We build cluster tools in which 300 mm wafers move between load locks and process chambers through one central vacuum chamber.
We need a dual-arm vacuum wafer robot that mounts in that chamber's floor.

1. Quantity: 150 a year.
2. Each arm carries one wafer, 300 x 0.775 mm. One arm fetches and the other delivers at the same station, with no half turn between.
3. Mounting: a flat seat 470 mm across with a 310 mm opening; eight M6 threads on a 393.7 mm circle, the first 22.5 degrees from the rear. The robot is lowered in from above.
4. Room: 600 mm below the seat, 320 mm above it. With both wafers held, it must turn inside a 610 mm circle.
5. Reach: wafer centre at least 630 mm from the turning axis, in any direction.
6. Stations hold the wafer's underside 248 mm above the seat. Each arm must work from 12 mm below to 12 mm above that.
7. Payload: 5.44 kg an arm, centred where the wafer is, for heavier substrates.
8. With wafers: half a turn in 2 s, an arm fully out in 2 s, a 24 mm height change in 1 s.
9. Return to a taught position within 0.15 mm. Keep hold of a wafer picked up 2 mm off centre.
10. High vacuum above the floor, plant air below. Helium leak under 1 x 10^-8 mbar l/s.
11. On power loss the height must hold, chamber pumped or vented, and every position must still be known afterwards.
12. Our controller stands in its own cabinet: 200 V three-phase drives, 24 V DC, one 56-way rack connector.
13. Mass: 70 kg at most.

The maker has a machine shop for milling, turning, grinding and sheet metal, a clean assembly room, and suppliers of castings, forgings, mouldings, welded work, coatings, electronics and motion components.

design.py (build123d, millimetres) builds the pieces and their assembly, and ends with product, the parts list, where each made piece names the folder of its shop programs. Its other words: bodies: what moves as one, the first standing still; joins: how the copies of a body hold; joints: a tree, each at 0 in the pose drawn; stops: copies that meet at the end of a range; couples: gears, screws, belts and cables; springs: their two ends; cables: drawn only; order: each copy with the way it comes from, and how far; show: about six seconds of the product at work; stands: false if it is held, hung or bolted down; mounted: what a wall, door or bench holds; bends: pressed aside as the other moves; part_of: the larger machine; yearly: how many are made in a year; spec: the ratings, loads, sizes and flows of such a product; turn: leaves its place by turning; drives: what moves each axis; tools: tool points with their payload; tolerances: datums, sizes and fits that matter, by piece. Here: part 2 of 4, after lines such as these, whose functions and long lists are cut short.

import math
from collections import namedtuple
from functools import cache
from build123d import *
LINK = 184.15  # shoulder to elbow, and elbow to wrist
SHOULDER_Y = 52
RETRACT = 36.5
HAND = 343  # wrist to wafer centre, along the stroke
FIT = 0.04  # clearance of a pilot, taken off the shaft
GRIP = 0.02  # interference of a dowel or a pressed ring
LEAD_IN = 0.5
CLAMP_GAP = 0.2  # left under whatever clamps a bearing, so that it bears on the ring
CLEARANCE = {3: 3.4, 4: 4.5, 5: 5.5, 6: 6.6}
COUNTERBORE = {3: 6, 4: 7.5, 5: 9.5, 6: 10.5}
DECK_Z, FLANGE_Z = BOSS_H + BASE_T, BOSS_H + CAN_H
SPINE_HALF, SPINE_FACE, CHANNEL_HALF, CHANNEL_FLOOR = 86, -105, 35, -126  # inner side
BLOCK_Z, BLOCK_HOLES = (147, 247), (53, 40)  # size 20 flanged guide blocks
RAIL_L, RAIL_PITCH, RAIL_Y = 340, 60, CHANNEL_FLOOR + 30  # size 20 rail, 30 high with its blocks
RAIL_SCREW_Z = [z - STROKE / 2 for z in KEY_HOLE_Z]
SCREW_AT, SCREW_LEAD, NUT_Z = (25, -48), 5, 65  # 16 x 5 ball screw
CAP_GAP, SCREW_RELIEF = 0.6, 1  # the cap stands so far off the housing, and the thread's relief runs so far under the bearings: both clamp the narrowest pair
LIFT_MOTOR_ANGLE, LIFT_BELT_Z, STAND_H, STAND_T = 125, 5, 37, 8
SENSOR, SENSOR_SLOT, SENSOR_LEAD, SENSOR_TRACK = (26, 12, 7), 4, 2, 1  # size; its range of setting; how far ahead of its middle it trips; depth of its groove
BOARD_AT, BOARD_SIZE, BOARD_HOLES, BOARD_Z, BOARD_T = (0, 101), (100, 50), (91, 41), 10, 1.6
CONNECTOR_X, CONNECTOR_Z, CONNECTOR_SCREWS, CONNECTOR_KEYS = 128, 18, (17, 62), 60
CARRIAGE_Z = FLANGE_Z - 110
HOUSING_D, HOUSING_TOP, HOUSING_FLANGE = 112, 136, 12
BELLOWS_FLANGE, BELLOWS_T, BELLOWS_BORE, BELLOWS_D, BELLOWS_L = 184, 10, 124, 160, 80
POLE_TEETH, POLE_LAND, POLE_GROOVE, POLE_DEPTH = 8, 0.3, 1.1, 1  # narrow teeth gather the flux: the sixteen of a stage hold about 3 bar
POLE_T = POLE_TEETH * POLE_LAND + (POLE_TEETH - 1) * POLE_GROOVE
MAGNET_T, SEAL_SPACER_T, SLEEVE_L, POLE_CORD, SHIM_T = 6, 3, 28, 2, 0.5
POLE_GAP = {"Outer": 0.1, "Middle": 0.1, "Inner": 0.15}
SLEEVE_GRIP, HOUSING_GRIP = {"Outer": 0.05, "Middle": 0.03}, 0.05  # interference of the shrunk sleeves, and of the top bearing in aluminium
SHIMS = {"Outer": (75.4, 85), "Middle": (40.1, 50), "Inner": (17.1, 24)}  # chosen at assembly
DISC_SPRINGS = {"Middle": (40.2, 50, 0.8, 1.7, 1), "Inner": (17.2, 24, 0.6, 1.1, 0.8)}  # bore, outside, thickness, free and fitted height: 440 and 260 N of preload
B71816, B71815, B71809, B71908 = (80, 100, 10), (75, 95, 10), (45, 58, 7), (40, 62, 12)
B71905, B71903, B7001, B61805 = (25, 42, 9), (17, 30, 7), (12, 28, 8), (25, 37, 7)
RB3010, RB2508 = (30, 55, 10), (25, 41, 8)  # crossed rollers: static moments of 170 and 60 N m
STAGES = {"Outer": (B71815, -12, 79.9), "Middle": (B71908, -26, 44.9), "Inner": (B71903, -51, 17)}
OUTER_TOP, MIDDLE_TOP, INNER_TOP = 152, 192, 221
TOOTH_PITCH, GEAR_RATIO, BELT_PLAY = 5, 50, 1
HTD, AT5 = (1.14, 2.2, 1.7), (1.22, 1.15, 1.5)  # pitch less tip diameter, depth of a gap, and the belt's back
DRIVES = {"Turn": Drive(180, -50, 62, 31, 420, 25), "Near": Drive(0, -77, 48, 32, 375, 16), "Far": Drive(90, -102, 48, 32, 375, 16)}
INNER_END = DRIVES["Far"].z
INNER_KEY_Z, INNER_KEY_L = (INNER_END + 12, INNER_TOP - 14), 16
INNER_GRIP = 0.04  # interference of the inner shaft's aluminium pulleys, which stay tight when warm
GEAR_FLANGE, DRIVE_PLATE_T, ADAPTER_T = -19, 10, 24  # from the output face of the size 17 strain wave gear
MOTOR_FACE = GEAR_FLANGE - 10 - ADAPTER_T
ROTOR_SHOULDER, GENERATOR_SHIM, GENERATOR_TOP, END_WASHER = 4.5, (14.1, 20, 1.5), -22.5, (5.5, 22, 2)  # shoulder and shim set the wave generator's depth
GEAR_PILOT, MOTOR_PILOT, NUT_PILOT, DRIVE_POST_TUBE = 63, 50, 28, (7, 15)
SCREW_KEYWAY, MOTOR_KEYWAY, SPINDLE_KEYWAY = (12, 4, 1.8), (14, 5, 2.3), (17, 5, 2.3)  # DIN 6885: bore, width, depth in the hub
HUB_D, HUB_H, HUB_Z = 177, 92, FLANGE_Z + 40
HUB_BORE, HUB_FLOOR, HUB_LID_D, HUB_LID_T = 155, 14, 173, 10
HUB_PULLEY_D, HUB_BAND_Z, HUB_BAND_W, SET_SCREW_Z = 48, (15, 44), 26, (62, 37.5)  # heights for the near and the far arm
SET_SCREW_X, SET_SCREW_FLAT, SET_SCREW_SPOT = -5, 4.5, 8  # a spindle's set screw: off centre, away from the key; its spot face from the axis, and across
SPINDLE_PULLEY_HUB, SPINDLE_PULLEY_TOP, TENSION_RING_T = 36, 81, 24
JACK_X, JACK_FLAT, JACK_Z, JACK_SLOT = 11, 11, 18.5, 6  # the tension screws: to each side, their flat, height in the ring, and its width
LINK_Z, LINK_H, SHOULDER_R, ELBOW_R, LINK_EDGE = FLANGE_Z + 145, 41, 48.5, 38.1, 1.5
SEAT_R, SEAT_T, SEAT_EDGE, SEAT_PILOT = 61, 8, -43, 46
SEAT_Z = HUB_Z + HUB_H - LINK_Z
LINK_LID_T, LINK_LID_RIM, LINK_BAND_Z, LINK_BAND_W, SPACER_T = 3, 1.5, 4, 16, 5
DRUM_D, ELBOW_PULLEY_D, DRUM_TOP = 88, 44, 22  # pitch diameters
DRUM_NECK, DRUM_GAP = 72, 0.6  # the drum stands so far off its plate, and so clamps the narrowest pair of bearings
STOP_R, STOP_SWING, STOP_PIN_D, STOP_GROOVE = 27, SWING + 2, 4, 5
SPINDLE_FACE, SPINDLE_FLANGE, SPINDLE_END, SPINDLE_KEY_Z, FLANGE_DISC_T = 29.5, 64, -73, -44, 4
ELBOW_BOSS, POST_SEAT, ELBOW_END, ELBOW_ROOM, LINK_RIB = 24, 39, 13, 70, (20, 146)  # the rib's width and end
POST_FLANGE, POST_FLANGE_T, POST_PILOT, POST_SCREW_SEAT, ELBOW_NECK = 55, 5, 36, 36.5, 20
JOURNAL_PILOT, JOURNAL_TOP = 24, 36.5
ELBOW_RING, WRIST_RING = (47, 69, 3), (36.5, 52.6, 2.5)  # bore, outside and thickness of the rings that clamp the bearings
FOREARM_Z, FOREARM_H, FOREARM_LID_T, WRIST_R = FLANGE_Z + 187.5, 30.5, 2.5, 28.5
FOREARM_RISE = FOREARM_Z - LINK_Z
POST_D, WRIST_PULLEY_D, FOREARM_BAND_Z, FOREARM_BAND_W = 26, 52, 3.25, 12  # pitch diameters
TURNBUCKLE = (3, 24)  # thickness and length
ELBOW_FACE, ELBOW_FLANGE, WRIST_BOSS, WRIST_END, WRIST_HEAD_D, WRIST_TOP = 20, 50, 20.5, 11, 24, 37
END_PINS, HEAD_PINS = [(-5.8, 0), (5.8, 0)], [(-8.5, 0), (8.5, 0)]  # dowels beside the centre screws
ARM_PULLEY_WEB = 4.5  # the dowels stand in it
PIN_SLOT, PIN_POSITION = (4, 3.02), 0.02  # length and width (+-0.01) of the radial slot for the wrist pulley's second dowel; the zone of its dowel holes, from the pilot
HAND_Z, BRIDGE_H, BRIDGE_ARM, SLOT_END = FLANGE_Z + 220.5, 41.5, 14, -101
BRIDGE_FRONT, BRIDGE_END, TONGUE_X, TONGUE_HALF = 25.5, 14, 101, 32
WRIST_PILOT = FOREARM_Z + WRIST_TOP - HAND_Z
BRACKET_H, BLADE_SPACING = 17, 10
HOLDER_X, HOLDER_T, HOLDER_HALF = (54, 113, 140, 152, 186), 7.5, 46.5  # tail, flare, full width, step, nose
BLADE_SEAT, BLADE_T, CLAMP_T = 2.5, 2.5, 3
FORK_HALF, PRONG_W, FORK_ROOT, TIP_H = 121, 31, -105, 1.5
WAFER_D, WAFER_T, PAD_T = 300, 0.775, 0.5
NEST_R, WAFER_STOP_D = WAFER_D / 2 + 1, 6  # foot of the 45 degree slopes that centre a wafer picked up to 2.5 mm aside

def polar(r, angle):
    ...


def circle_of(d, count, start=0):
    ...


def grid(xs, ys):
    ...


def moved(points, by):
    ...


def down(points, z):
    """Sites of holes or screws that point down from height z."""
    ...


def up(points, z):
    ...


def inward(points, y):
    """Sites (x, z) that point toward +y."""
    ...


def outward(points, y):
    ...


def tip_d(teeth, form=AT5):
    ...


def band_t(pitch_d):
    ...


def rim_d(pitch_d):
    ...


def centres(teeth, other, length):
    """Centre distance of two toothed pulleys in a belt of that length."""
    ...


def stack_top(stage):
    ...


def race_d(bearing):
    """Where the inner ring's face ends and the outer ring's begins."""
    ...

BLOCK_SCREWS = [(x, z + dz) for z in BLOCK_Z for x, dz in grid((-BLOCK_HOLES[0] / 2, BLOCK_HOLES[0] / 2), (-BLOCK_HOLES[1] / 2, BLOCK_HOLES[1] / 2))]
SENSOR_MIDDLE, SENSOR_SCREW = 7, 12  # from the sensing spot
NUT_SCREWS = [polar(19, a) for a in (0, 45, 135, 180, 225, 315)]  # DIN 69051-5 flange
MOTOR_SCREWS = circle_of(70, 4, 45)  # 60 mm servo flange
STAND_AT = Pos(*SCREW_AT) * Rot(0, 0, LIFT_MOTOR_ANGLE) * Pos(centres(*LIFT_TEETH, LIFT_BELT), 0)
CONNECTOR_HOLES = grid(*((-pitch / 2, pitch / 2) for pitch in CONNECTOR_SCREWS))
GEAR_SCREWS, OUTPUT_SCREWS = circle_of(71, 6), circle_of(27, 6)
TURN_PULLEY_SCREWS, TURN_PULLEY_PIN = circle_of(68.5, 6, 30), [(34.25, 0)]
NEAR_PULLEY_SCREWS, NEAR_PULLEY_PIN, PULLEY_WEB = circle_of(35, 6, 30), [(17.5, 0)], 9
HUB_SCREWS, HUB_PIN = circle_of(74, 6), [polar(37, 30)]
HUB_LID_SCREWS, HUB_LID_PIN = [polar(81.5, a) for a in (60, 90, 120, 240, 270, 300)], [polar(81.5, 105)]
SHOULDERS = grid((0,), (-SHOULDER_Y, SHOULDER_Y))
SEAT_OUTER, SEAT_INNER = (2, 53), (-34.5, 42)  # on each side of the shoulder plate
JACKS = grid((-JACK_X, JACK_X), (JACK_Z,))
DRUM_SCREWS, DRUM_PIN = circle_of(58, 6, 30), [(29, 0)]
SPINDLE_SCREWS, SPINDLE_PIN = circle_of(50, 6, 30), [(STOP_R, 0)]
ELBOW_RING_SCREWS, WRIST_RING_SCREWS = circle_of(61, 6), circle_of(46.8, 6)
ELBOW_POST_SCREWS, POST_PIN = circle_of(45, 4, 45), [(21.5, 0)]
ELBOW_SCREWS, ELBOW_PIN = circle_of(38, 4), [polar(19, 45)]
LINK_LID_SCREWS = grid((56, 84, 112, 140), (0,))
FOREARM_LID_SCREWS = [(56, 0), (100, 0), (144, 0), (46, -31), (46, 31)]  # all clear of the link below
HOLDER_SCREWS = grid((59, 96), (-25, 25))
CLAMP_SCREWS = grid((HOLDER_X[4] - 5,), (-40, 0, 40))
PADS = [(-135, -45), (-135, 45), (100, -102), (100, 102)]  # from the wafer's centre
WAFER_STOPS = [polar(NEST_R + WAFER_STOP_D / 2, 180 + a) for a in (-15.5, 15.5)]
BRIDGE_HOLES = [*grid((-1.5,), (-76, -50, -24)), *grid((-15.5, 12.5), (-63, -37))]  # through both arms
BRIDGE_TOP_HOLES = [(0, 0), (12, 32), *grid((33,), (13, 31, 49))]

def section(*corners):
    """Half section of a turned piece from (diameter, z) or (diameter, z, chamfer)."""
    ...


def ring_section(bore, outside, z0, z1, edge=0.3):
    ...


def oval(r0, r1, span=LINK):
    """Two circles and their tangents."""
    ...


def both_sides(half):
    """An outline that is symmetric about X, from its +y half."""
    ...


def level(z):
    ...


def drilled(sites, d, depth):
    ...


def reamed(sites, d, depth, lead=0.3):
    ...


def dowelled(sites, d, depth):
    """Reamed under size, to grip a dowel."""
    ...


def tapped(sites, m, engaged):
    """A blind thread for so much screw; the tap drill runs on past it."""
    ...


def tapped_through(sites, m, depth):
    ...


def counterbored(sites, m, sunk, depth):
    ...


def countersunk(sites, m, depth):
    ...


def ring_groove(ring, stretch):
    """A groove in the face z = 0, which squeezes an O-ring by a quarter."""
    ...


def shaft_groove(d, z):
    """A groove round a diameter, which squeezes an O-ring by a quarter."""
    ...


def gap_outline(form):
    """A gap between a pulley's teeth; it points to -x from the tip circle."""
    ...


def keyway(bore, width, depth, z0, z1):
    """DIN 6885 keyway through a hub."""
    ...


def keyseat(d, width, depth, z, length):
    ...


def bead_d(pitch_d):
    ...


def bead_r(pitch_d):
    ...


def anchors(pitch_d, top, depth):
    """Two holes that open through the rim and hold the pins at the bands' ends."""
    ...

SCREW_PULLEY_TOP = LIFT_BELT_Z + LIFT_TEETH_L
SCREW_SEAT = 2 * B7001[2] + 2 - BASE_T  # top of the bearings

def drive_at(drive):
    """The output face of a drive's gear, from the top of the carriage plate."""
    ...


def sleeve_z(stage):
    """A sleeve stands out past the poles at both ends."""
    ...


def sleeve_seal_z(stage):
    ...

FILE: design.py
def make_outer_shaft():
    end, hub, sleeve, seat = STAGES["Middle"][1], STAGES["Outer"][1], sleeve_z("Outer") + SLEEVE_L, OUTER_TOP - B71809[2]
    with BuildPart() as shaft:
        revolve(section((B71908[1], end, 0.6), (75 - FIT, end, LEAD_IN), (75 - FIT, hub - 1), (75, hub - 0.5), (75, sleeve), (77, sleeve), (77, HOUSING_TOP - 13), (80, HOUSING_TOP - 11),
                        (80, HOUSING_TOP), (85, HOUSING_TOP), (88 - FIT, HOUSING_TOP + 2), (88 - FIT, OUTER_TOP, LEAD_IN), (B71809[1], OUTER_TOP, LEAD_IN), (B71809[1], seat),
                        (55, seat), (55, seat - 6), (59, seat - 8), (59, stack_top("Middle")), (B71908[1], stack_top("Middle"))), Axis.Z)
        shaft_groove(B71815[0], sleeve_seal_z("Outer"))
        tapped(down(HUB_SCREWS, OUTER_TOP), 5, 6)
        dowelled(down(HUB_PIN, OUTER_TOP), 4, 7)
        tapped(up(TURN_PULLEY_SCREWS, end), 3, 7)
        dowelled(up(TURN_PULLEY_PIN, end), 3, 6)
    return shaft.part


def make_middle_shaft():
    """Its head is the pulley of the near arm's bands."""
    end, hub, sleeve, seat = STAGES["Inner"][1], STAGES["Middle"][1], sleeve_z("Middle") + SLEEVE_L, MIDDLE_TOP - B71903[2]
    with BuildPart() as shaft:
        revolve(section((B71903[1], end, 0.5), (40 - FIT, end, 0.3), (40 - FIT, hub - 1), (40, hub - 0.5), (40, sleeve), (42, sleeve), (42, OUTER_TOP - 10), (45, OUTER_TOP - 8),
                        (45, OUTER_TOP), (rim_d(HUB_PULLEY_D), OUTER_TOP), (rim_d(HUB_PULLEY_D), MIDDLE_TOP, 0.3), (B71903[1], MIDDLE_TOP, LEAD_IN), (B71903[1], seat),
                        (25, seat), (25, stack_top("Inner")), (B71903[1], stack_top("Inner"))), Axis.Z)
        shaft_groove(B71908[0], sleeve_seal_z("Middle"))
        anchors(HUB_PULLEY_D, MIDDLE_TOP, HUB_BAND_W + 1)
        tapped(up(NEAR_PULLEY_SCREWS, end), 3, 7)
        dowelled(up(NEAR_PULLEY_PIN, end), 3, 6)
    return shaft.part


def make_inner_shaft():
    with BuildPart() as shaft:
        revolve(section((0, INNER_END), (17, INNER_END, LEAD_IN), (17, INNER_TOP, LEAD_IN), (0, INNER_TOP)), Axis.Z)
        for z in INNER_KEY_Z:
            keyseat(17, 5, 3, z, INNER_KEY_L)
        tapped(up([(0, 0)], INNER_END) + down([(0, 0)], INNER_TOP), 5, 10)
    return shaft.part


def make_sleeve(stage):
    """Magnetic sleeve, shrunk on a non-magnetic shaft over an O-ring."""
    bearing, _, running = STAGES[stage]
    bore = bearing[0] - SLEEVE_GRIP[stage]
    with BuildPart() as sleeve:
        revolve(section((bore, 0, 0.8), (running, 0, 0.3), (running, SLEEVE_L, 0.3), (bore, SLEEVE_L, 0.8)), Axis.Z)
    return sleeve.part


def make_shim(stage):
    with BuildPart() as shim:
        revolve(ring_section(*SHIMS[stage], 0, SHIM_T, 0), Axis.Z)
    return shim.part


def pole_grooves():
    return [POLE_LAND + k * (POLE_LAND + POLE_GROOVE) for k in range(POLE_TEETH - 1)]


def make_pole(stage):
    """Its teeth stand close to the shaft, and each holds a ring of magnetic fluid."""
    bearing, _, running = STAGES[stage]
    bore, outside = running + 2 * POLE_GAP[stage], bearing[1] - FIT
    with BuildPart() as pole:
        revolve(section((bore, 0), (outside, 0, 0.3), (outside, POLE_T, 0.3), (bore, POLE_T)), Axis.Z)
        for z in pole_grooves():
            revolve(ring_section(bore, bore + 2 * POLE_DEPTH, z, z + POLE_GROOVE, 0), Axis.Z, mode=Mode.SUBTRACT)
        shaft_groove(bearing[1], POLE_T / 2)
    return pole.part


def make_seal_spacer(stage):
    """Not magnetic, so that the bearing draws no flux from the pole; it bears on the outer ring only."""
    bearing = STAGES[stage][0]
    with BuildPart() as spacer:
        revolve(ring_section(math.floor(race_d(bearing)[1]), bearing[1] - 0.1, 0, SEAL_SPACER_T, 0.2), Axis.Z)
    return spacer.part


# ---- Hub
def screw_side(side):
    """From a spindle pulley's frame to one whose +y is the way to its set screw and tension screws."""
    return Rot(0, 0, 90 - side * 90)


def tension_ring_z(side):
    return HUB_BAND_Z[side > 0] + HUB_BAND_W / 2


def set_screw_at(side):
    return side * SET_SCREW_X, SET_SCREW_Z[side > 0]


def key_holes(side):
    """In line with a retracted arm's three screws."""
    frame = Pos(0, side * SHOULDER_Y) * Rot(0, 0, side * (90 + RETRACT)) * screw_side(side)
    return [frame * site for site in outward([set_screw_at(side), *moved(JACKS, (0, tension_ring_z(side)))], 120)]


def make_hub():
    lid = HUB_H - HUB_LID_T
    with BuildPart() as hub:
        revolve(section((55, 2), (88, 2), (88, 0, LEAD_IN), (HUB_D, 0, 1), (HUB_D, HUB_H, 0.3), (HUB_LID_D, HUB_H, 0.3), (HUB_LID_D, lid), (HUB_BORE, lid, LEAD_IN),
                        (HUB_BORE, HUB_FLOOR), (55, HUB_FLOOR, LEAD_IN)), Axis.Z)  # inside
        reamed(down(SHOULDERS, HUB_FLOOR), B61805[1], B61805[2], LEAD_IN)  # a sliding fit: the bearing comes and goes with its pulley
        drilled(down(SHOULDERS, HUB_FLOOR), 33.5, B61805[2] + 1)
        counterbored(down(HUB_SCREWS, HUB_FLOOR), 5, 6, HUB_FLOOR)
        reamed(down(HUB_PIN, HUB_FLOOR), 4, HUB_FLOOR)
        tapped(down(HUB_LID_SCREWS, lid), 4, 7)
        dowelled(down(HUB_LID_PIN, lid), 4, 7)
        drilled(key_holes(-1) + key_holes(1), CLEARANCE[6], 40)  # they vent the hub and admit the key
    return hub.part


def seat_holes(side):
    """Three screws and, under the retracted link, a dowel; in the shoulder plate's frame."""
    (x0, y0), (x1, y1) = SEAT_OUTER, SEAT_INNER
    return [(x0, -side * y0), (x1, y1), (x1, -y1)], [(x0, side * y0)]


def seat_at(side):
    return Pos(0, side * SHOULDER_Y) * Rot(0, 0, side * 90)


def make_hub_lid():
    with BuildPart() as lid:
        revolve(section((0, 0), (HUB_LID_D - 0.1, 0, LEAD_IN), (HUB_LID_D - 0.1, HUB_LID_T), (0, HUB_LID_T)), Axis.Z)
        reamed(down(SHOULDERS, HUB_LID_T), SEAT_PILOT, HUB_LID_T, LEAD_IN)
        counterbored(down(HUB_LID_SCREWS, HUB_LID_T), 4, 5, HUB_LID_T)
        reamed(down(HUB_LID_PIN, HUB_LID_T), 4, HUB_LID_T)
        for side in (-1, 1):
            screws, pin = seat_holes(side)
            tapped_through([seat_at(side) * site for site in down(screws, HUB_LID_T)], 5, HUB_LID_T)
            dowelled([seat_at(side) * site for site in down(pin, HUB_LID_T)], 6, HUB_LID_T)
    return lid.part


def make_top_pulley():
    """Keyed and shrunk on; its nose bears on the inner shaft's upper bearing."""
    rim, bore = rim_d(HUB_PULLEY_D), B71903[0] - INNER_GRIP
    with BuildPart() as pulley:
        revolve(section((bore, MIDDLE_TOP, 0.3), (23, MIDDLE_TOP), (23, MIDDLE_TOP + 1.5), (rim, MIDDLE_TOP + 1.5, 0.3), (rim, INNER_TOP, 0.3), (bore, INNER_TOP, 0.3)), Axis.Z)
        anchors(HUB_PULLEY_D, INNER_TOP, INNER_TOP - MIDDLE_TOP)
        keyway(*SPINDLE_KEYWAY, MIDDLE_TOP, INNER_TOP)
    return pulley.part


def set_screw_site(side, y):
    """The screw winds the spindle in its pulley until the key bears on one flank, which leaves no play."""
    return screw_side(side) * outward([set_screw_at(side)], y)[0]


def make_spindle_pulley(side):
    """Its rim takes the lower band; the upper one lies on the tension ring, whose screws bear on the flat."""
    foot, top, hub = HUB_FLOOR - B61805[2], tension_ring_z(side), SPINDLE_PULLEY_HUB - FIT
    seat, rim_h = B61805[0] + 0.015, HUB_BAND_W / 2 + 0.5  # m5
    with BuildPart() as pulley:
        revolve(section((17, foot, 0.3), (seat, foot, LEAD_IN), (seat, HUB_FLOOR), (28, HUB_FLOOR), (28, HUB_FLOOR + 0.5), (hub, HUB_FLOOR + 0.5),
                        (hub, SPINDLE_PULLEY_TOP, LEAD_IN), (17, SPINDLE_PULLEY_TOP, 1)), Axis.Z)
        revolve(section((28, top - rim_h), (rim_d(HUB_PULLEY_D), top - rim_h, 0.3), (rim_d(HUB_PULLEY_D), top), (28, top)), Axis.Z)
        with Locations(screw_side(side) * Pos(0, JACK_FLAT, top + JACK_Z)):
            Box(hub, hub, JACK_SLOT, align=(Align.CENTER, Align.MIN, Align.CENTER), mode=Mode.SUBTRACT)
        keyway(*SPINDLE_KEYWAY, foot, SPINDLE_PULLEY_TOP)
        anchors(HUB_PULLEY_D, top, rim_h)
        tapped_through([set_screw_site(side, hub / 2)], 6, hub / 2)
    return pulley.part


def make_tension_ring():
    """One screw winds it against its pulley and draws both bands taut; the other is then locked against the first, so nothing rests on friction."""
    rim = rim_d(HUB_PULLEY_D)
    with BuildPart() as ring:
        revolve(section((SPINDLE_PULLEY_HUB, 0, LEAD_IN), (rim, 0), (rim, TENSION_RING_T, 0.3), (SPINDLE_PULLEY_HUB, TENSION_RING_T)), Axis.Z)
        anchors(HUB_PULLEY_D, TENSION_RING_T, TENSION_RING_T)
        tapped_through(outward(JACKS, HUB_PULLEY_D / 2), 5, HUB_PULLEY_D / 2 - JACK_FLAT)
    return ring.part


# ---- Shoulder
DRUM_FOOT = SEAT_Z + SEAT_T
SHOULDER_BEARINGS = (DRUM_FOOT + 2, DRUM_TOP - 2 - B71905[2])  # their undersides


def make_shoulder_plate():
    """+x points away from the hub's centre."""
    with BuildPart() as plate:
        with BuildSketch(level(SEAT_Z)) as plan:
            Circle(SEAT_R)
            with Locations((-SHOULDER_Y, 0)):
                Circle(HUB_D / 2, mode=Mode.INTERSECT)
            with Locations((SEAT_EDGE, 0)):
                Rectangle(SEAT_R, 2 * SEAT_R, align=(Align.MAX, Align.CENTER), mode=Mode.SUBTRACT)
            fillet([v for v in plan.vertices() if abs(v.Y) > 1], 2)
        extrude(amount=SEAT_T)
        revolve(section((0, SEAT_Z - 3), (SEAT_PILOT - FIT, SEAT_Z - 3), (SEAT_PILOT - FIT, SEAT_Z), (B71905[1] - FIT, SEAT_Z),
                        (B71905[1] - FIT, SHOULDER_BEARINGS[0]), (0, SHOULDER_BEARINGS[0])), Axis.Z)  # pilots
        drilled(down([(0, 0)], SHOULDER_BEARINGS[0]), 39, SEAT_T + 5)
        countersunk(up(DRUM_SCREWS, SEAT_Z), 4, SEAT_T)
        reamed(down(DRUM_PIN, DRUM_FOOT), 4, SEAT_T)
        counterbored(down(both_sides([SEAT_INNER, SEAT_OUTER]), DRUM_FOOT), 5, 5, SEAT_T)
        reamed(up(both_sides([SEAT_OUTER]), SEAT_Z), 6, SEAT_T)
    return plate.part


def make_shoulder_drum():
    """The fixed pulley of the upper link, round the spindle's bearings."""
    foot, lip, rim = DRUM_FOOT + DRUM_GAP, SHOULDER_BEARINGS[1] + B71905[2], LINK_BAND_Z - 0.5
    with BuildPart() as drum:
        revolve(section((B71905[1], foot, 0.3), (DRUM_NECK, foot, 0.3), (DRUM_NECK, rim), (rim_d(DRUM_D), rim, 0.3), (rim_d(DRUM_D), DRUM_TOP, 0.3), (37, DRUM_TOP),
                        (37, lip), (B71905[1], lip)), Axis.Z)
        with BuildSketch(level(DRUM_TOP)):  # the stop pin's groove
            with BuildLine(mode=Mode.PRIVATE):
                half = STOP_SWING - math.degrees((STOP_GROOVE - STOP_PIN_D) / 2 / STOP_R)
                path = CenterArc((0, 0), STOP_R, -half, 2 * half)
            SlotArc(path, STOP_GROOVE)
        extrude(amount=-3, mode=Mode.SUBTRACT)
        anchors(DRUM_D, DRUM_TOP, DRUM_TOP - rim)
        tapped(up(DRUM_SCREWS, foot), 4, 8)
        dowelled(up(DRUM_PIN, foot), 4, 6)
    return drum.part


def make_spindle():
    nut, shoulder, flange = SHOULDER_BEARINGS[0], SHOULDER_BEARINGS[1] + B71905[2], SPINDLE_FACE - FLANGE_DISC_T
    with BuildPart() as spindle:
        revolve(section((0, SPINDLE_END), (17 - FIT, SPINDLE_END, 1), (17 - FIT, nut - 9), (25, nut - 9, 1), (25, nut - 1.5), (22.5, nut - 1.5), (22.5, nut + 1.5), (25, nut + 1.5),
                        (25, shoulder), (30, shoulder), (30, flange), (SPINDLE_FLANGE - FIT, flange, 0.3), (SPINDLE_FLANGE - FIT, SPINDLE_FACE, 0.3), (0, SPINDLE_FACE)), Axis.Z)
        keyseat(17, 5, 3, SPINDLE_KEY_Z, 25)
        drilled([Pos(0, 0, HUB_Z - LINK_Z) * set_screw_site(side, 17 / 2) for side in (-1, 1)], SET_SCREW_SPOT, 17 / 2 - SET_SCREW_FLAT)  # a spot face for either arm
        drilled(down(SPINDLE_SCREWS, SPINDLE_FACE), CLEARANCE[4], FLANGE_DISC_T)
        reamed(down(SPINDLE_PIN, SPINDLE_FACE), STOP_PIN_D, FLANGE_DISC_T)
    return spindle.part


def make_spacer(inner=False):
    """The inner and the outer spacer are ground to one length, which keeps the bearings' preload."""
    sizes = (B71905[0] + 0.1, math.floor(race_d(B71905)[0])) if inner else (math.ceil(race_d(B71905)[1]), B71905[1] - 0.1)
    with BuildPart() as spacer:
        revolve(ring_section(*sizes, 0, SPACER_T, 0.2), Axis.Z)
    return spacer.part


# ---- Links: milled from below and closed by lids
def hollow(outline, z0, z1, x0, x1, rib_from=50, rib_to=LINK, rib_w=12):
    """Pocket a link between x0 and x1, on both sides of its middle rib."""
    with BuildSketch(level(z0)) as pocket:
        add(outline)
        with Locations(((x0 + x1) / 2, 0)):
            Rectangle(x1 - x0, 2 * SHOULDER_R, mode=Mode.INTERSECT)
        with Locations(((rib_from + rib_to) / 2, 0)):
            SlotOverall(rib_to - rib_from, rib_w, mode=Mode.SUBTRACT)
        if corners := [v for v in pocket.vertices() if min(abs(v.X - x0), abs(v.X - x1)) < 0.01]:
            fillet(corners, 6.5)
    extrude(pocket.sketch, z1 - z0, dir=(0, 0, 1), mode=Mode.SUBTRACT)


def make_upper_link():
    """At the elbow its bearing is clamped up against a lip, and the post is screwed down on that lip."""
    room, elbow, boss, lip, (rib_w, rib_end) = oval(41, 26), (LINK, 0), ELBOW_BOSS + CLAMP_GAP, ELBOW_BOSS + RB3010[2], LINK_RIB
    with BuildPart() as link:
        extrude(oval(SHOULDER_R, ELBOW_R), LINK_H, dir=(0, 0, 1))
        fillet(link.edges().group_by(Axis.Z)[-1], LINK_EDGE)
        extrude(oval(SHOULDER_R - LINK_LID_RIM, ELBOW_R - LINK_LID_RIM), LINK_LID_T, dir=(0, 0, 1), mode=Mode.SUBTRACT)
        hollow(oval(DRUM_D / 2 + 2, 28), LINK_LID_T, boss, -50, LINK + 50, rib_to=rib_end, rib_w=rib_w)
        drilled(up([elbow], 0), ELBOW_ROOM, boss)
        hollow(room, boss, SPINDLE_FACE - 1, -50, rib_end, rib_w=rib_w)
        hollow(room, SPINDLE_FACE - 1, LINK_H - 4, 60, rib_end, rib_from=40, rib_w=rib_w)
        drilled(up([(0, 0)], SPINDLE_FACE - 1), SPINDLE_FLANGE, 1)
        tapped(up(SPINDLE_SCREWS, SPINDLE_FACE), 4, 6)
        dowelled(up(SPINDLE_PIN, SPINDLE_FACE), STOP_PIN_D, 7.5)
        reamed(up([elbow], boss), RB3010[1], lip - boss, LEAD_IN)
        drilled(up([elbow], lip), ELBOW_RING[0], 0.5)  # clear of the inner ring
        reamed(down([elbow], POST_SEAT), POST_PILOT, POST_SEAT - lip)
        drilled(down([elbow], LINK_H), POST_FLANGE + 1, LINK_H - POST_SEAT)
        counterbored(up(moved(ELBOW_POST_SCREWS, elbow), lip), 3, POST_SCREW_SEAT - lip, POST_SEAT - lip)
        dowelled(down(moved(POST_PIN, elbow), POST_SEAT), 3, POST_SEAT - lip)
        tapped(up(moved(ELBOW_RING_SCREWS, elbow), boss), 3, 7)
        tapped(up(LINK_LID_SCREWS, LINK_LID_T), 3, 5)
    return link.part


def make_link_lid():
    with BuildPart() as lid:
        extrude(oval(SHOULDER_R - LINK_LID_RIM - 0.3, ELBOW_R - LINK_LID_RIM - 0.3), LINK_LID_T, dir=(0, 0, 1))
        drilled(up([(0, 0)], 0), DRUM_NECK + 2, LINK_LID_T)
        countersunk(up(LINK_LID_SCREWS, 0), 3, LINK_LID_T)
    return lid.part


def make_forearm():
    room, wrist, boss = oval(27, WRIST_R - 1.8), (LINK, 0), WRIST_BOSS + CLAMP_GAP
    with BuildPart() as forearm:
        extrude(level(FOREARM_LID_T) * oval(ELBOW_R, WRIST_R), FOREARM_H - FOREARM_LID_T, dir=(0, 0, 1))
        fillet(forearm.edges().group_by(Axis.Z)[-1], LINK_EDGE)
        hollow(room, FOREARM_LID_T, ELBOW_FACE - 1, -50, LINK + 50, rib_to=150)
        hollow(room, ELBOW_FACE - 1, boss, 60, LINK + 50, rib_to=150)
        hollow(room, boss, FOREARM_H - 3, 60, 144)
        drilled(up([(0, 0)], ELBOW_FACE - 1), ELBOW_FLANGE, 1)
        tapped(up(ELBOW_SCREWS, ELBOW_FACE), 4, 6)
        dowelled(up(ELBOW_PIN, ELBOW_FACE), 3, 6.5)
        reamed(up([wrist], boss), RB2508[1], RB2508[2] - CLAMP_GAP, 0.3)
        drilled(up([wrist], boss), WRIST_RING[0], FOREARM_H)
        tapped(up(moved(WRIST_RING_SCREWS, wrist), boss), 3, 5.5)
        tapped(up(FOREARM_LID_SCREWS, FOREARM_LID_T), 3, 5.5)
    return forearm.part


def make_forearm_lid():
    with BuildPart() as lid:
        extrude(oval(ELBOW_R, WRIST_R), FOREARM_LID_T, dir=(0, 0, 1))
        drilled(up([(0, 0)], 0), POST_FLANGE + 2, FOREARM_LID_T)
        countersunk(up(FOREARM_LID_SCREWS, 0), 3, FOREARM_LID_T)
    return lid.part


# ---- Elbow and wrist
def make_elbow_clamp_ring():
    bore, outside, thickness = ELBOW_RING
    with BuildPart() as ring:
        revolve(ring_section(bore, outside, -thickness, 0, 0.2), Axis.Z)
        countersunk(up(ELBOW_RING_SCREWS, -thickness), 3, thickness)
    return ring.part


def make_clamp_ring():
    """The wrist's."""
    bore, outside, thickness = WRIST_RING
    with BuildPart() as ring:
        revolve(ring_section(bore, outside, -thickness, 0, 0.2), Axis.Z)
        drilled(up(WRIST_RING_SCREWS, -thickness), CLEARANCE[3], thickness)
    return ring.part


def make_elbow_post():
    """The small pulley inside the forearm, fixed to the upper link."""
    flange, top, rim, bore = POST_SEAT + POST_FLANGE_T, FOREARM_RISE + FOREARM_BAND_Z + FOREARM_BAND_W + 0.25, rim_d(POST_D), ELBOW_NECK + 0.5
    with BuildPart() as post:
        revolve(section((bore, POST_SEAT - 2), (POST_PILOT - FIT, POST_SEAT - 2, 0.3), (POST_PILOT - FIT, POST_SEAT), (POST_FLANGE, POST_SEAT, 0.3), (POST_FLANGE, flange, 0.3),
                        (rim, flange), (rim, top), (bore, top, 0.3)), Axis.Z)
        anchors(POST_D, top, FOREARM_BAND_W + 0.25)
        tapped_through(up(ELBOW_POST_SCREWS, POST_SEAT), 3, POST_FLANGE_T)
        reamed(up(POST_PIN, POST_SEAT), 3, POST_FLANGE_T)
    return post.part


def shaft_end(z, m, pins):
    """Thread and dowel holes that fix a pulley under a shaft."""
    tapped(up([(0, 0)], z), m, 7.5)
    dowelled(up(pins, z), 3, 6)


def make_elbow_shaft():
    end, face = ELBOW_END + CLAMP_GAP, FOREARM_RISE + ELBOW_FACE
    flange = face - FLANGE_DISC_T
    with BuildPart() as shaft:
        revolve(section((0, end), (17, end, LEAD_IN), (17, JOURNAL_TOP), (ELBOW_NECK, JOURNAL_TOP), (ELBOW_NECK, flange), (ELBOW_FLANGE - FIT, flange, 0.3),
                        (ELBOW_FLANGE - FIT, face, 0.3), (0, face)), Axis.Z)
        shaft_end(end, 6, END_PINS)
        drilled(down(ELBOW_SCREWS, face), CLEARANCE[4], FLANGE_DISC_T)
        reamed(down(ELBOW_PIN, face), 3, FLANGE_DISC_T)
    return shaft.part


def make_elbow_journal():
    """The bearing's seat; it is shrunk on the elbow shaft once the post is on."""
    bore, foot, step, lip = 17 - GRIP, ELBOW_END + 1, ELBOW_BOSS + CLAMP_GAP, ELBOW_BOSS + RB3010[2]
    with BuildPart() as journal:
        revolve(section((bore, foot, 0.3), (JOURNAL_PILOT - FIT, foot, LEAD_IN), (JOURNAL_PILOT - FIT, step), (RB3010[0], step, LEAD_IN), (RB3010[0], lip), (POST_PILOT - 1, lip),
                        (POST_PILOT - 1, JOURNAL_TOP, 0.3), (bore, JOURNAL_TOP, LEAD_IN)), Axis.Z)
    return journal.part


def arm_pulley(pitch_d, band_z, band_w, end, bore, bearing, hub, m, pins):
    """A pulley under a shaft's end; its hub clamps the inner ring."""
    foot, top, rim, nose, recess = band_z - 0.25, band_z + band_w + 0.25, rim_d(pitch_d), math.floor(race_d(bearing)[0]), 2 * abs(pins[0][0]) + 6
    revolve(section((recess, foot, 0.3), (rim, foot), (rim, top), (nose, top), (nose, hub), (bore, hub, LEAD_IN), (bore, end), (CLEARANCE[m], end), (CLEARANCE[m], end - ARM_PULLEY_WEB),
                    (recess, end - ARM_PULLEY_WEB)), Axis.Z)
    anchors(pitch_d, top, top - foot)
    reamed(up(pins, end - ARM_PULLEY_WEB), 3, ARM_PULLEY_WEB)


def make_elbow_pulley():
    with BuildPart() as pulley:
        arm_pulley(ELBOW_PULLEY_D, LINK_BAND_Z, LINK_BAND_W, ELBOW_END, JOURNAL_PILOT, RB3010, ELBOW_BOSS, 6, END_PINS)
    return pulley.part


def make_wrist_pulley():
    """One dowel stands in a reamed hole; the other clocks the pulley by the flanks of a slot, which takes up the scatter of their distance."""
    with BuildPart() as pulley:
        arm_pulley(WRIST_PULLEY_D, FOREARM_BAND_Z, FOREARM_BAND_W, WRIST_END, RB2508[0], RB2508, WRIST_BOSS, 5, HEAD_PINS[:1])
        with BuildSketch(level(WRIST_END - ARM_PULLEY_WEB)) as slot:
            with Locations(HEAD_PINS[1]):
                SlotOverall(*PIN_SLOT)
        extrude(slot.sketch, ARM_PULLEY_WEB, mode=Mode.SUBTRACT)
        chamfer(pulley.edges(Select.LAST).group_by(Axis.Z)[0], 0.3)
    return pulley.part


def make_wrist_shaft():
    end, shoulder, seat, collar = WRIST_END + CLAMP_GAP, WRIST_BOSS + RB2508[2], RB2508[0], math.floor(race_d(RB2508)[0])
    with BuildPart() as shaft:
        revolve(section((0, end), (seat - FIT, end, LEAD_IN), (seat - FIT, WRIST_BOSS - 0.5), (seat, WRIST_BOSS), (seat, shoulder), (collar, shoulder), (collar, shoulder + 3, 0.3),
                        (WRIST_HEAD_D - FIT, shoulder + 3), (WRIST_HEAD_D - FIT, WRIST_TOP, LEAD_IN), (0, WRIST_TOP)), Axis.Z)
        shaft_end(end, 5, HEAD_PINS)
        tapped(down([(0, 0)], WRIST_TOP), 6, 6.5)
        dowelled(down(HEAD_PINS, WRIST_TOP), 3, 4.5)
    return shaft.part


# ---- Hands
WRIST_WEB = WRIST_PILOT + 3.5
UPPER_HOLDER_Z = BRACKET_H + BLADE_SPACING


def wrist_socket(top):
    """Pilot, screw and dowels for the head of a wrist shaft."""
    reamed(up([(0, 0)], 0), WRIST_HEAD_D, WRIST_PILOT, 0.3)
    counterbored(down([(0, 0)], top), 6, top - WRIST_WEB, top)
    reamed(up([(y, x) for x, y in HEAD_PINS], WRIST_PILOT), 3, 4.5)

def make_bridge():
    near, far, under = SHOULDER_Y - TONGUE_HALF, SHOULDER_Y + TONGUE_HALF, BRIDGE_H - BRIDGE_ARM
    with BuildPart() as bridge:
        with BuildSketch() as plan:
            Polygon((BRIDGE_FRONT, -115), (BRIDGE_FRONT, -14), (70, near), (TONGUE_X, near), (TONGUE_X, far), (57, far), (-WRIST_R, 10), (-WRIST_R, -68), (0, -115), align=None)
            fillet([v for v in plan.vertices() if v.X == TONGUE_X or v.Y < -100], 2.5)
            fillet([v for v in plan.vertices() if -70 < v.Y and v.X < TONGUE_X - 5], 12)
        extrude(amount=BRIDGE_H)
        with BuildSketch():  # the lower arm ends just past the wrist
            Polygon((-40, BRIDGE_END), (BRIDGE_FRONT, BRIDGE_END), (BRIDGE_FRONT, -30), (110, -30), (110, 90), (-40, 90), align=None)
        extrude(amount=under, mode=Mode.SUBTRACT)
        with Locations((HOLDER_X[0] - 4, 0, 0)):  # step for the holder
            Box(60, 200, UPPER_HOLDER_Z + HOLDER_T, align=(Align.MIN, Align.CENTER, Align.MIN), mode=Mode.SUBTRACT)
        with BuildSketch(Plane.YZ):  # passage for the lower wafer
            with Locations((SLOT_END + 75, BRIDGE_H / 2)):
                SlotOverall(150, under - BRIDGE_ARM)
        extrude(amount=30, both=True, mode=Mode.SUBTRACT)
        drilled(down(BRIDGE_HOLES, BRIDGE_H), 12.5, BRIDGE_H)
        drilled(down(BRIDGE_TOP_HOLES, BRIDGE_H), 12.5, BRIDGE_ARM)
        drilled(down(grid((-12, 12), (-12, 12)), BRIDGE_H), 9, BRIDGE_ARM)
        tapped_through(down(moved(HOLDER_SCREWS, (0, SHOULDER_Y)), BRIDGE_H), 4, BRIDGE_ARM)
        wrist_socket(BRIDGE_ARM)
    return bridge.part


def make_wrist_bracket():
    near, far = -SHOULDER_Y - TONGUE_HALF, TONGUE_HALF - SHOULDER_Y
    with BuildPart() as bracket:
        with BuildSketch(level(BRACKET_H)):
            Polygon(polar(WRIST_R, 227), (HOLDER_X[0], near), (TONGUE_X, near), (TONGUE_X, far), (70, far), polar(WRIST_R, 50), align=None)
        extrude(amount=-8.5)
        with Locations((0, 0, BRACKET_H / 2)):
            Cylinder(WRIST_R, BRACKET_H)
        fillet(bracket.edges().filter_by(Axis.Z).group_by(Axis.X)[-1], 2.5)
        fillet(bracket.edges().filter_by(Axis.Z).sort_by_distance((70, far, BRACKET_H))[0], 12)
        tapped_through(down(moved(HOLDER_SCREWS, (0, -SHOULDER_Y)), BRACKET_H), 4, 8.5)
        wrist_socket(BRACKET_H)
    return bracket.part


def make_holder():
    """Countersunk on both faces: it hangs under the bridge, and lies on the wrist bracket."""
    tail, flare, wide, step, nose = HOLDER_X
    with BuildPart() as holder:
        with BuildSketch() as plan:
            Polygon(*both_sides([(tail, TONGUE_HALF), (flare, TONGUE_HALF), (wide, HOLDER_HALF), (nose, HOLDER_HALF)]), align=None)
            fillet([v for v in plan.vertices() if tail < v.X < nose], 10)
        extrude(amount=HOLDER_T)
        with Locations((step, 0, 0)):
            Box(nose - step, 2 * HOLDER_HALF, BLADE_SEAT + BLADE_T, align=(Align.MIN, Align.CENTER, Align.MIN), mode=Mode.SUBTRACT)
        countersunk(down(CLAMP_SCREWS, HOLDER_T), 3, HOLDER_T)
        countersunk(down(HOLDER_SCREWS, HOLDER_T) + up(HOLDER_SCREWS, 0), 4, HOLDER_T)
    return holder.part


def make_clamp_plate():
    step, nose = HOLDER_X[3:]
    with BuildPart() as plate:
        with Locations((nose, 0, 0)):
            Box(nose - step - 0.5, 2 * HOLDER_HALF, CLAMP_T, align=(Align.MAX, Align.CENTER, Align.MIN))
        tapped_through(down(CLAMP_SCREWS, CLAMP_T), 3, CLAMP_T)
    return plate.part


def make_blade():
    """The origin is under the wafer's centre."""
    tail, neck, inner = HOLDER_X[3] - HAND, HOLDER_X[4] - HAND, FORK_HALF - PRONG_W
    with BuildPart() as blade:
        with BuildSketch() as plan:
            Polygon(*both_sides([(tail, HOLDER_HALF), (neck, HOLDER_HALF), (neck + FORK_HALF - HOLDER_HALF, FORK_HALF), (87, FORK_HALF), (119, 103), (107, inner)]), align=None)
            with Locations((FORK_ROOT + 150, 0)):
                SlotOverall(300, 2 * inner, mode=Mode.SUBTRACT)
            fillet([v for v in plan.vertices() if v.X > 110], 4)
            fillet([v for v in plan.vertices() if tail + 1 < v.X < 100 and (abs(v.Y) > inner + 20 or v.X < FORK_ROOT - 1)], 12)
        extrude(amount=BLADE_T)
        with BuildSketch(level(BLADE_T)):  # raised tips keep the wafer, and their slopes centre it
            add(plan.sketch_local)
            with Locations((110, 0)):
                Rectangle(40, 2 * FORK_HALF, mode=Mode.INTERSECT)
        extrude(amount=TIP_H)
        revolve(section((0, BLADE_T), (2 * NEST_R, BLADE_T), (2 * (NEST_R + TIP_H), BLADE_T + TIP_H), (0, BLADE_T + TIP_H)), Axis.Z, mode=Mode.SUBTRACT)
        drilled(down(moved(CLAMP_SCREWS, (-HAND, 0)), BLADE_T), CLEARANCE[3], BLADE_T)
        drilled(down(PADS + WAFER_STOPS, BLADE_T), 2.6, BLADE_T)
    return blade.part


# ---- Bought parts
def socket(m, top, depth):
    with BuildSketch(level(top)) as hexagon:
        RegularPolygon(0.36 * m, 6, major_radius=False)
    extrude(hexagon.sketch, -depth, mode=Mode.SUBTRACT)


def shank(m, length):
    return (0, -length), (0.77 * m, -length), (m, 0.12 * m - length)


@cache
def make_screw(name):
    """ISO 4762 cap, ISO 7380 button, ISO 10642 countersunk or ISO 4026 set screw."""
    kind, size = name.split(" M")
    m, length = (int(v) for v in size.split("x"))
    head = {"ISO4762": [(m, 0), ({3: 5.5, 4: 7, 5: 8.5, 6: 10}[m], 0), ({3: 5.5, 4: 7, 5: 8.5, 6: 10}[m], m, 0.1 * m), (0, m)],
            "ISO7380": [(m, 0), (1.9 * m, 0), (1.9 * m, 0.08 * m), (1.6 * m, 0.3 * m), (m, 0.55 * m), (0, 0.55 * m)],
            "ISO10642": [(m, -0.62 * m), (2.24 * m, 0), (0, 0)],
            "ISO4026": [(m, 0), (0, 0)]}[kind]
    with BuildPart() as screw:
        revolve(section(*shank(m, length), *head), Axis.Z)
        socket(m * (0.7 if kind == "ISO4026" else 1), head[-1][1], 0.44 * m)
    return screw.part


@cache
def make_dowel(name):
    d, length = (int(v) for v in name.split()[1].split("x"))
    with BuildPart() as dowel:
        revolve(section((0, 0), (d, 0, 0.1 * d), (d, length, 0.1 * d), (0, length)), Axis.Z)
    return dowel.part


END_WASHER_NAME = "end washer {:g} x {:g} x {:g}".format(*END_WASHER)
WASHER_SIZES = {"ISO7089 M5": (5.3, 10, 1), "ISO7089 M6": (6.4, 12, 1.6), "toothed washer DIN 6798 A 4.3": (4.3, 8, 0.5), END_WASHER_NAME: END_WASHER,
                "shim ring DIN 988 14 x 20 x 1.5": GENERATOR_SHIM}


def make_key(d, width, depth, length):
    """DIN 6885 A, lying in the keyseat of a shaft along Z."""
    with BuildPart() as key:
        with BuildSketch(Plane.YZ.offset(d / 2 - depth)):
            SlotOverall(length, width, rotation=90)
        extrude(amount=width)
    return key.part


def make_o_ring(bore, cord):
    with BuildPart() as ring:
        Torus((bore + cord) / 2, cord / 2)
    return ring.part


def make_ring(bore, outside, length):
    with BuildPart() as ring:
        revolve(ring_section(bore, outside, 0, length, 0.2), Axis.Z)
    return ring.part


def make_inner_ring(bearing):
    with BuildPart() as ring:
        revolve(section((bearing[0], 0, 0.3), (race_d(bearing)[0], 0), (race_d(bearing)[0], bearing[2]), (bearing[0], bearing[2], 0.3)), Axis.Z)
    return ring.part


def make_outer_ring(bearing):
    (inner, outer), (_, outside, width) = race_d(bearing), bearing
    with BuildPart() as ring:
        revolve(section((inner + 0.06, 0.4), (outer, 0.4), (outer, 0), (outside, 0, 0.3), (outside, width, 0.3), (outer, width), (outer, width - 0.4), (inner + 0.06, width - 0.4)), Axis.Z)
    return ring.part


def make_locknut(thread, face, outside, height=9):
    """KMK series, locked by its own insert; it bears upward, at z = 0."""
    with BuildPart() as nut:
        revolve(section((thread, 0), (face, 0), (outside, -1.5), (outside, -height), (thread, -height)), Axis.Z)
        with PolarLocations(outside / 2, 4):
            Box(4, 3 + thread // 12, 3 * height, mode=Mode.SUBTRACT)
    return nut.part


def make_belt(teeth, other, length, width, phase=0, form=AT5):
    """From a pulley at the origin, turned by phase, to one on +x."""
    span, r0, r1 = centres(teeth, other, length), tip_d(teeth, form) / 2, tip_d(other, form) / 2
    lean = math.degrees(math.acos((r0 - r1) / span))
    start, end = Vector(polar(r0, lean)), Vector(polar(r1, lean)) + Vector(span, 0)
    run = [start + (end - start).normalized() * s for s in range(3 * TOOTH_PITCH, int((end - start).length) - 2 * TOOTH_PITCH - 2, TOOTH_PITCH)]
    first = [Rot(0, 0, phase + 360 / teeth * k) * Pos(r0, 0) for k in range(teeth)]
    second = [Pos(span, 0) * Rot(0, 0, 360 / other * k) * Pos(r1, 0) for k in range(other)]
    places = [*(p for p in first if p.position.X < start.X - 1), *(p for p in second if p.position.X > end.X + 1), *(Pos(p.X, side * p.Y) * Rot(0, 0, side * lean) for p in run for side in (-1, 1))]
    with BuildSketch() as tooth:
        if form == HTD:
            with Locations((-0.5, 0)):
                Circle(1.45)
        else:
            add(gap_outline(AT5))
            offset(amount=-0.02)
    with BuildPart() as belt:
        with BuildSketch():
            add(oval(r0 + form[2], r1 + form[2], span))
            add(oval(r0, r1, span), mode=Mode.SUBTRACT)
            with Locations(*places):
                add(tooth.sketch)
        extrude(amount=width / 2, both=True)
    return belt.part


def make_bands(d0, d1, span, turn0, turn1, width, turnbuckles=True):
    """Two steel bands, one above the other, each pinned to both pulleys, which stand so far turned from the folded pose; in that pose the turnbuckles are at mid-span."""
    lean, t = math.degrees(math.acos((d0 - d1) / 2 / span)), band_t(d0)
    with BuildPart() as bands:
        for way in (1, -1):
            first, last = way * 270 + turn0, turn1 - way * 90
            with BuildSketch():
                with BuildLine():
                    for off in (-t / 2, t / 2):
                        CenterArc((0, 0), d0 / 2 + off, first, way * lean - first)
                        Line(polar(d0 / 2 + off, way * lean), *moved([polar(d1 / 2 + off, way * lean)], (span, 0)))
                        CenterArc((span, 0), d1 / 2 + off, way * lean, last - way * lean)
                    Line(polar((d0 - t) / 2, first), polar((d0 + t) / 2, first))
                    Line(*moved([polar((d1 - t) / 2, last), polar((d1 + t) / 2, last)], (span, 0)))
                make_face()
                for d, angle, x in ((d0, first, 0), (d1, last, span)):
                    with Locations(*moved([polar(bead_r(d), angle)], (x, 0))):
                        Circle(bead_d(d) / 2)
                if turnbuckles:
                    with Locations(Pos(span / 2, 0) * Rot(0, 0, way * lean) * Pos((d0 + d1) / 4, math.radians(turn0) * d0 / 2)):
                        Rectangle(*TURNBUCKLE)
            extrude(amount=width / 2, dir=(0, 0, way))
    return bands.part


def make_disc_spring(stage):
    """z = 0 on the pulley's nose; its inner edge presses on the shim."""
    bore, outside, thickness, _, fitted = DISC_SPRINGS[stage]
    top = fitted + 0.2
    with BuildPart() as spring:
        revolve(section((outside, 0), (outside, thickness), (bore, top), (bore, top - thickness)), Axis.Z)
    return spring.part


def make_fluid(stage):
    running = STAGES[stage][2]
    teeth = running + 2 * POLE_GAP[stage]
    swells = [point for z in pole_grooves() for point in ((teeth, z), (teeth + 0.6, z), (teeth + 0.6, z + POLE_GROOVE), (teeth, z + POLE_GROOVE))]
    with BuildPart() as fluid:
        revolve(section((running, 0), (teeth, 0), *swells, (teeth, POLE_T), (running, POLE_T)), Axis.Z)
    return fluid.part


MOTOR_L, LIFT_MOTOR_L, BRAKE_L, ENCODER_L, MOTOR_FLANGE_T, MOTOR_KEY_Z = 80, 140, 35, 22, 8, 17  # 200 W; 400 W with its brake
MOTOR_SOCKETS = grid((-11,), (36,)) + grid((11,), (36,))  # power and brake; encoder


def make_motor(length):
    """60 mm servo with its encoder; the shaft points to +z."""
    with BuildPart() as motor:
        with BuildSketch():
            Rectangle(60, 60)
            Circle(40, mode=Mode.INTERSECT)
        extrude(amount=-length)
        with Locations(*down(circle_of(76, 4, 45), -MOTOR_FLANGE_T)):
            Cylinder(8, length, align=(Align.CENTER, Align.CENTER, Align.MAX), mode=Mode.SUBTRACT)
        revolve(section((0, 3), (MOTOR_PILOT - FIT, 3), (MOTOR_PILOT - FIT, -length), (54, -length), (54, -length - ENCODER_L, 2), (0, -length - ENCODER_L)), Axis.Z)
        with Locations(*down(MOTOR_SOCKETS, 8 - length)):
            Box(14, 12, 18, align=(Align.CENTER, Align.CENTER, Align.MIN))
        revolve(section((0, 3), (18.1, 3), (18.1, -9.95), (29, -9.95), (29, -60.05), (0, -60.05)), Axis.Z, mode=Mode.SUBTRACT)
        drilled(down(MOTOR_SCREWS, 0), CLEARANCE[5], MOTOR_FLANGE_T)
    return motor.part


def make_rotor():
    with BuildPart() as rotor:
        revolve(section((0, -60), (28, -60), (28, -10), (18, -10), (18, ROTOR_SHOULDER), (14, ROTOR_SHOULDER), (14, 30, LEAD_IN), (0, 30)), Axis.Z)
        keyseat(14, 5, 3, MOTOR_KEY_Z, 20)
        drilled(down([(0, 0)], 30), 5, 12.5)
    return rotor.part


def make_gear_housing():
    foot = GEAR_FLANGE - 10
    with BuildPart() as housing:
        revolve(section((38.1, -1), (GEAR_PILOT - FIT, -1, LEAD_IN), (GEAR_PILOT - FIT, GEAR_FLANGE), (79, GEAR_FLANGE), (79, foot), (48 - FIT, foot), (48 - FIT, foot - 6, LEAD_IN), (40.1, foot - 6),
                        (40.1, -16.05), (50.1, -16.05), (50.1, -7.95), (38.1, -7.95)), Axis.Z)
        drilled(down(GEAR_SCREWS, GEAR_FLANGE), CLEARANCE[4], 10)
    return housing.part


def make_flexspline():
    with BuildPart() as output:
        revolve(section((10, 0), (38, 0), (38, -8), (50, -8), (50, -16), (40, -16), (40, -35), (38, -35), (38, -14), (10, -14)), Axis.Z)
        drilled(down(OUTPUT_SCREWS, 0), 5, 9)
    return output.part


def make_wave_generator():
    """A sliding fit on the motor's key, between a shim and an end washer."""
    foot = MOTOR_FACE + ROTOR_SHOULDER + GENERATOR_SHIM[2]
    with BuildPart() as generator:
        revolve(section((14.02, foot, 0.3), (24, foot), (24, -35), (37.9, -35), (37.9, -25), (24, -25), (24, GENERATOR_TOP), (14.02, GENERATOR_TOP)), Axis.Z)
        keyway(*MOTOR_KEYWAY, foot, GENERATOR_TOP)
    return generator.part


BALL_SCREW_FOOT, BALL_SCREW_KEY_Z = SCREW_SEAT - 2 * B7001[2], 7


def make_ball_screw():
    with BuildPart() as screw:
        revolve(section((0, BALL_SCREW_FOOT - 10), (12, BALL_SCREW_FOOT - 10, 0.6), (12, SCREW_PULLEY_TOP), (16, SCREW_PULLEY_TOP), (16, 130, 1), (0, 130)), Axis.Z)
        revolve(ring_section(10.5, 13, BALL_SCREW_FOOT - SCREW_RELIEF, BALL_SCREW_FOOT + SCREW_RELIEF, 0), Axis.Z, mode=Mode.SUBTRACT)
        keyseat(12, 4, 2.5, BALL_SCREW_KEY_Z, 16)
    return screw.part


def make_ball_nut():
    with BuildPart() as nut:
        revolve(section((16.1, -10), (48, -10), (48, 0), (NUT_PILOT - FIT, 0), (NUT_PILOT - FIT, 32, LEAD_IN), (16.1, 32)), Axis.Z)
        Box(50, 40, 80, mode=Mode.INTERSECT)
        drilled(down(NUT_SCREWS, 0), CLEARANCE[5], 10)
    return nut.part


def rail_outline(play=0.0):
    half = [(10, 0), (10, -7), (8, -9), (8, -11), (10, -13), (10, -17.5 - play)]
    return [(side * (x + play), RAIL_Y + y) for side in (-1, 1) for x, y in half[::side]]


def make_rail():
    with BuildPart() as rail:
        with BuildSketch(level(RAIL_SCREW_Z[0] - 20)):
            Polygon(*rail_outline(), align=None)
        extrude(amount=RAIL_L, dir=(0, 0, 1))
        counterbored(inward(grid((0,), RAIL_SCREW_Z), RAIL_Y - 17.5), 5, 8.5, 17.5)
    return rail.part


def make_block():
    with BuildPart() as block:
        with BuildSketch():
            with Locations((0, CHANNEL_FLOOR + 0.5)):
                Rectangle(44, 24.9, align=(Align.CENTER, Align.MIN))
        extrude(amount=77.5 / 2, both=True)
        with Locations((0, CHANNEL_FLOOR, 0)):
            Box(63, 10, 50.5, align=(Align.CENTER, Align.MIN, Align.CENTER))
        with BuildSketch():
            Polygon(*rail_outline(0.03), align=None)
        extrude(amount=40, both=True, mode=Mode.SUBTRACT)
        drilled(inward(moved(BLOCK_SCREWS[:4], (0, -BLOCK_Z[0])), CHANNEL_FLOOR), 6, 10)
    return block.part


def make_bellows_flange(screws, ring, stretch=0):
    """z = 0 on its seal face."""
    with BuildPart() as flange:
        revolve(ring_section(BELLOWS_BORE, BELLOWS_FLANGE, 0, BELLOWS_T), Axis.Z)
        drilled(up(screws, 0), 5, 9)
        ring_groove(ring, stretch)
    return flange.part


def make_bellows():
    folds = [(BELLOWS_D if k % 2 else BELLOWS_BORE + 4, BELLOWS_L * k / 24) for k in range(25)]
    with BuildPart() as bellows:
        revolve(section(*folds, *((d - 2.4, z) for d, z in folds[::-1])), Axis.Z)
    return bellows.part


def make_sensor():
    """Its screw stands in a slot, across its length."""
    with BuildPart() as sensor:
        with Locations((SENSOR_MIDDLE, 0, 0)):
            Box(*SENSOR, align=(Align.CENTER, Align.CENTER, Align.MIN))
        for width, floor in ((CLEARANCE[3], 0), (COUNTERBORE[3], SENSOR[2] - 3.5)):
            with BuildSketch(level(floor)):
                with Locations((SENSOR_SCREW, 0)):
                    SlotCenterToCenter(SENSOR_SLOT, width, rotation=90)
            extrude(amount=SENSOR[2], mode=Mode.SUBTRACT)
    return sensor.part


def make_connector():
    """56-way rack socket with a jack-screw nut in its middle and a polarising socket at each end; it faces +z."""
    with BuildPart() as connector:
        with BuildSketch():
            RectangleRounded(26, 72, 2)
        extrude(amount=3)
        with BuildSketch(level(-14)):
            RectangleRounded(25, 48, 3)
        extrude(amount=27)
        with Locations((0, 0, 13)):
            with GridLocations(25, 4.6, 2, 9):
                Box(2, 1.6, 18, mode=Mode.SUBTRACT)
        drilled(down([(0, 0)], 13), 7, 8)
        with BuildSketch(level(3)):
            with GridLocations(0, CONNECTOR_KEYS, 1, 2):
                Circle(3.5)
                Circle(2, mode=Mode.SUBTRACT)
        extrude(amount=8)
        drilled(down(CONNECTOR_HOLES, 3), CLEARANCE[3], 3)
    return connector.part


def make_washer(name):
    bore, outside, thickness = WASHER_SIZES[name]
    with BuildPart() as washer:
        revolve(ring_section(bore, outside, 0, thickness, 0), Axis.Z)
    return washer.part


CLIP_TAB, CLIP_BORES = 2, (12, 7, 7, 7)


def clip_loop(bore):
    """Centre of a P-clip's loop, from its screw; the cables run along X."""
    return 0, bore / 2 + 6, bore / 2 + 1


def make_clip(bore):
    _, y, z = clip_loop(bore)
    with BuildPart() as clip:
        with BuildSketch(Plane.YZ):
            Polygon((-5, 0), (y, 0), (y, CLIP_TAB), (-5, CLIP_TAB), align=None)
            with Locations((y, z)):
                Circle(z)
                Circle(bore / 2, mode=Mode.SUBTRACT)
        extrude(amount=5, both=True)
        drilled(down([(0, 0)], CLIP_TAB), CLEARANCE[4], CLIP_TAB)
    return clip.part


def make_button(d, height, edge):
    """A rubber pad or cone whose barb is pushed through the blade."""
    with BuildPart() as button:
        revolve(section((0, -BLADE_T - 0.9), (2.2, -BLADE_T - 0.9), (3.6, -BLADE_T), (2.8, -BLADE_T), (2.8, 0), (d, 0), (d - 2 * edge, height), (0, height)), Axis.Z)
    return button.part


def make_wafer():
    with BuildPart() as wafer:
        Cylinder(WAFER_D / 2, WAFER_T, align=(Align.CENTER, Align.CENTER, Align.MIN))
    return wafer.part


# ---- Where things stand; side -1 is the near arm, +1 the far one
SIDES, ARMS = (-1, 1), ("near", "far")
DECK, CARRIAGE, HUB, FLANGE = (Pos(0, 0, z) for z in (DECK_Z, CARRIAGE_Z, HUB_Z, FLANGE_Z))
FLIP = Rot(180, 0, 0)
SCREW_AXIS, BOARD = DECK * Pos(*SCREW_AT), DECK * Pos(*BOARD_AT, BOARD_Z)
LIFT_MOTOR = DECK * STAND_AT * Pos(0, 0, STAND_H) * FLIP
GEARS = [CARRIAGE * drive_at(drive) for drive in DRIVES]
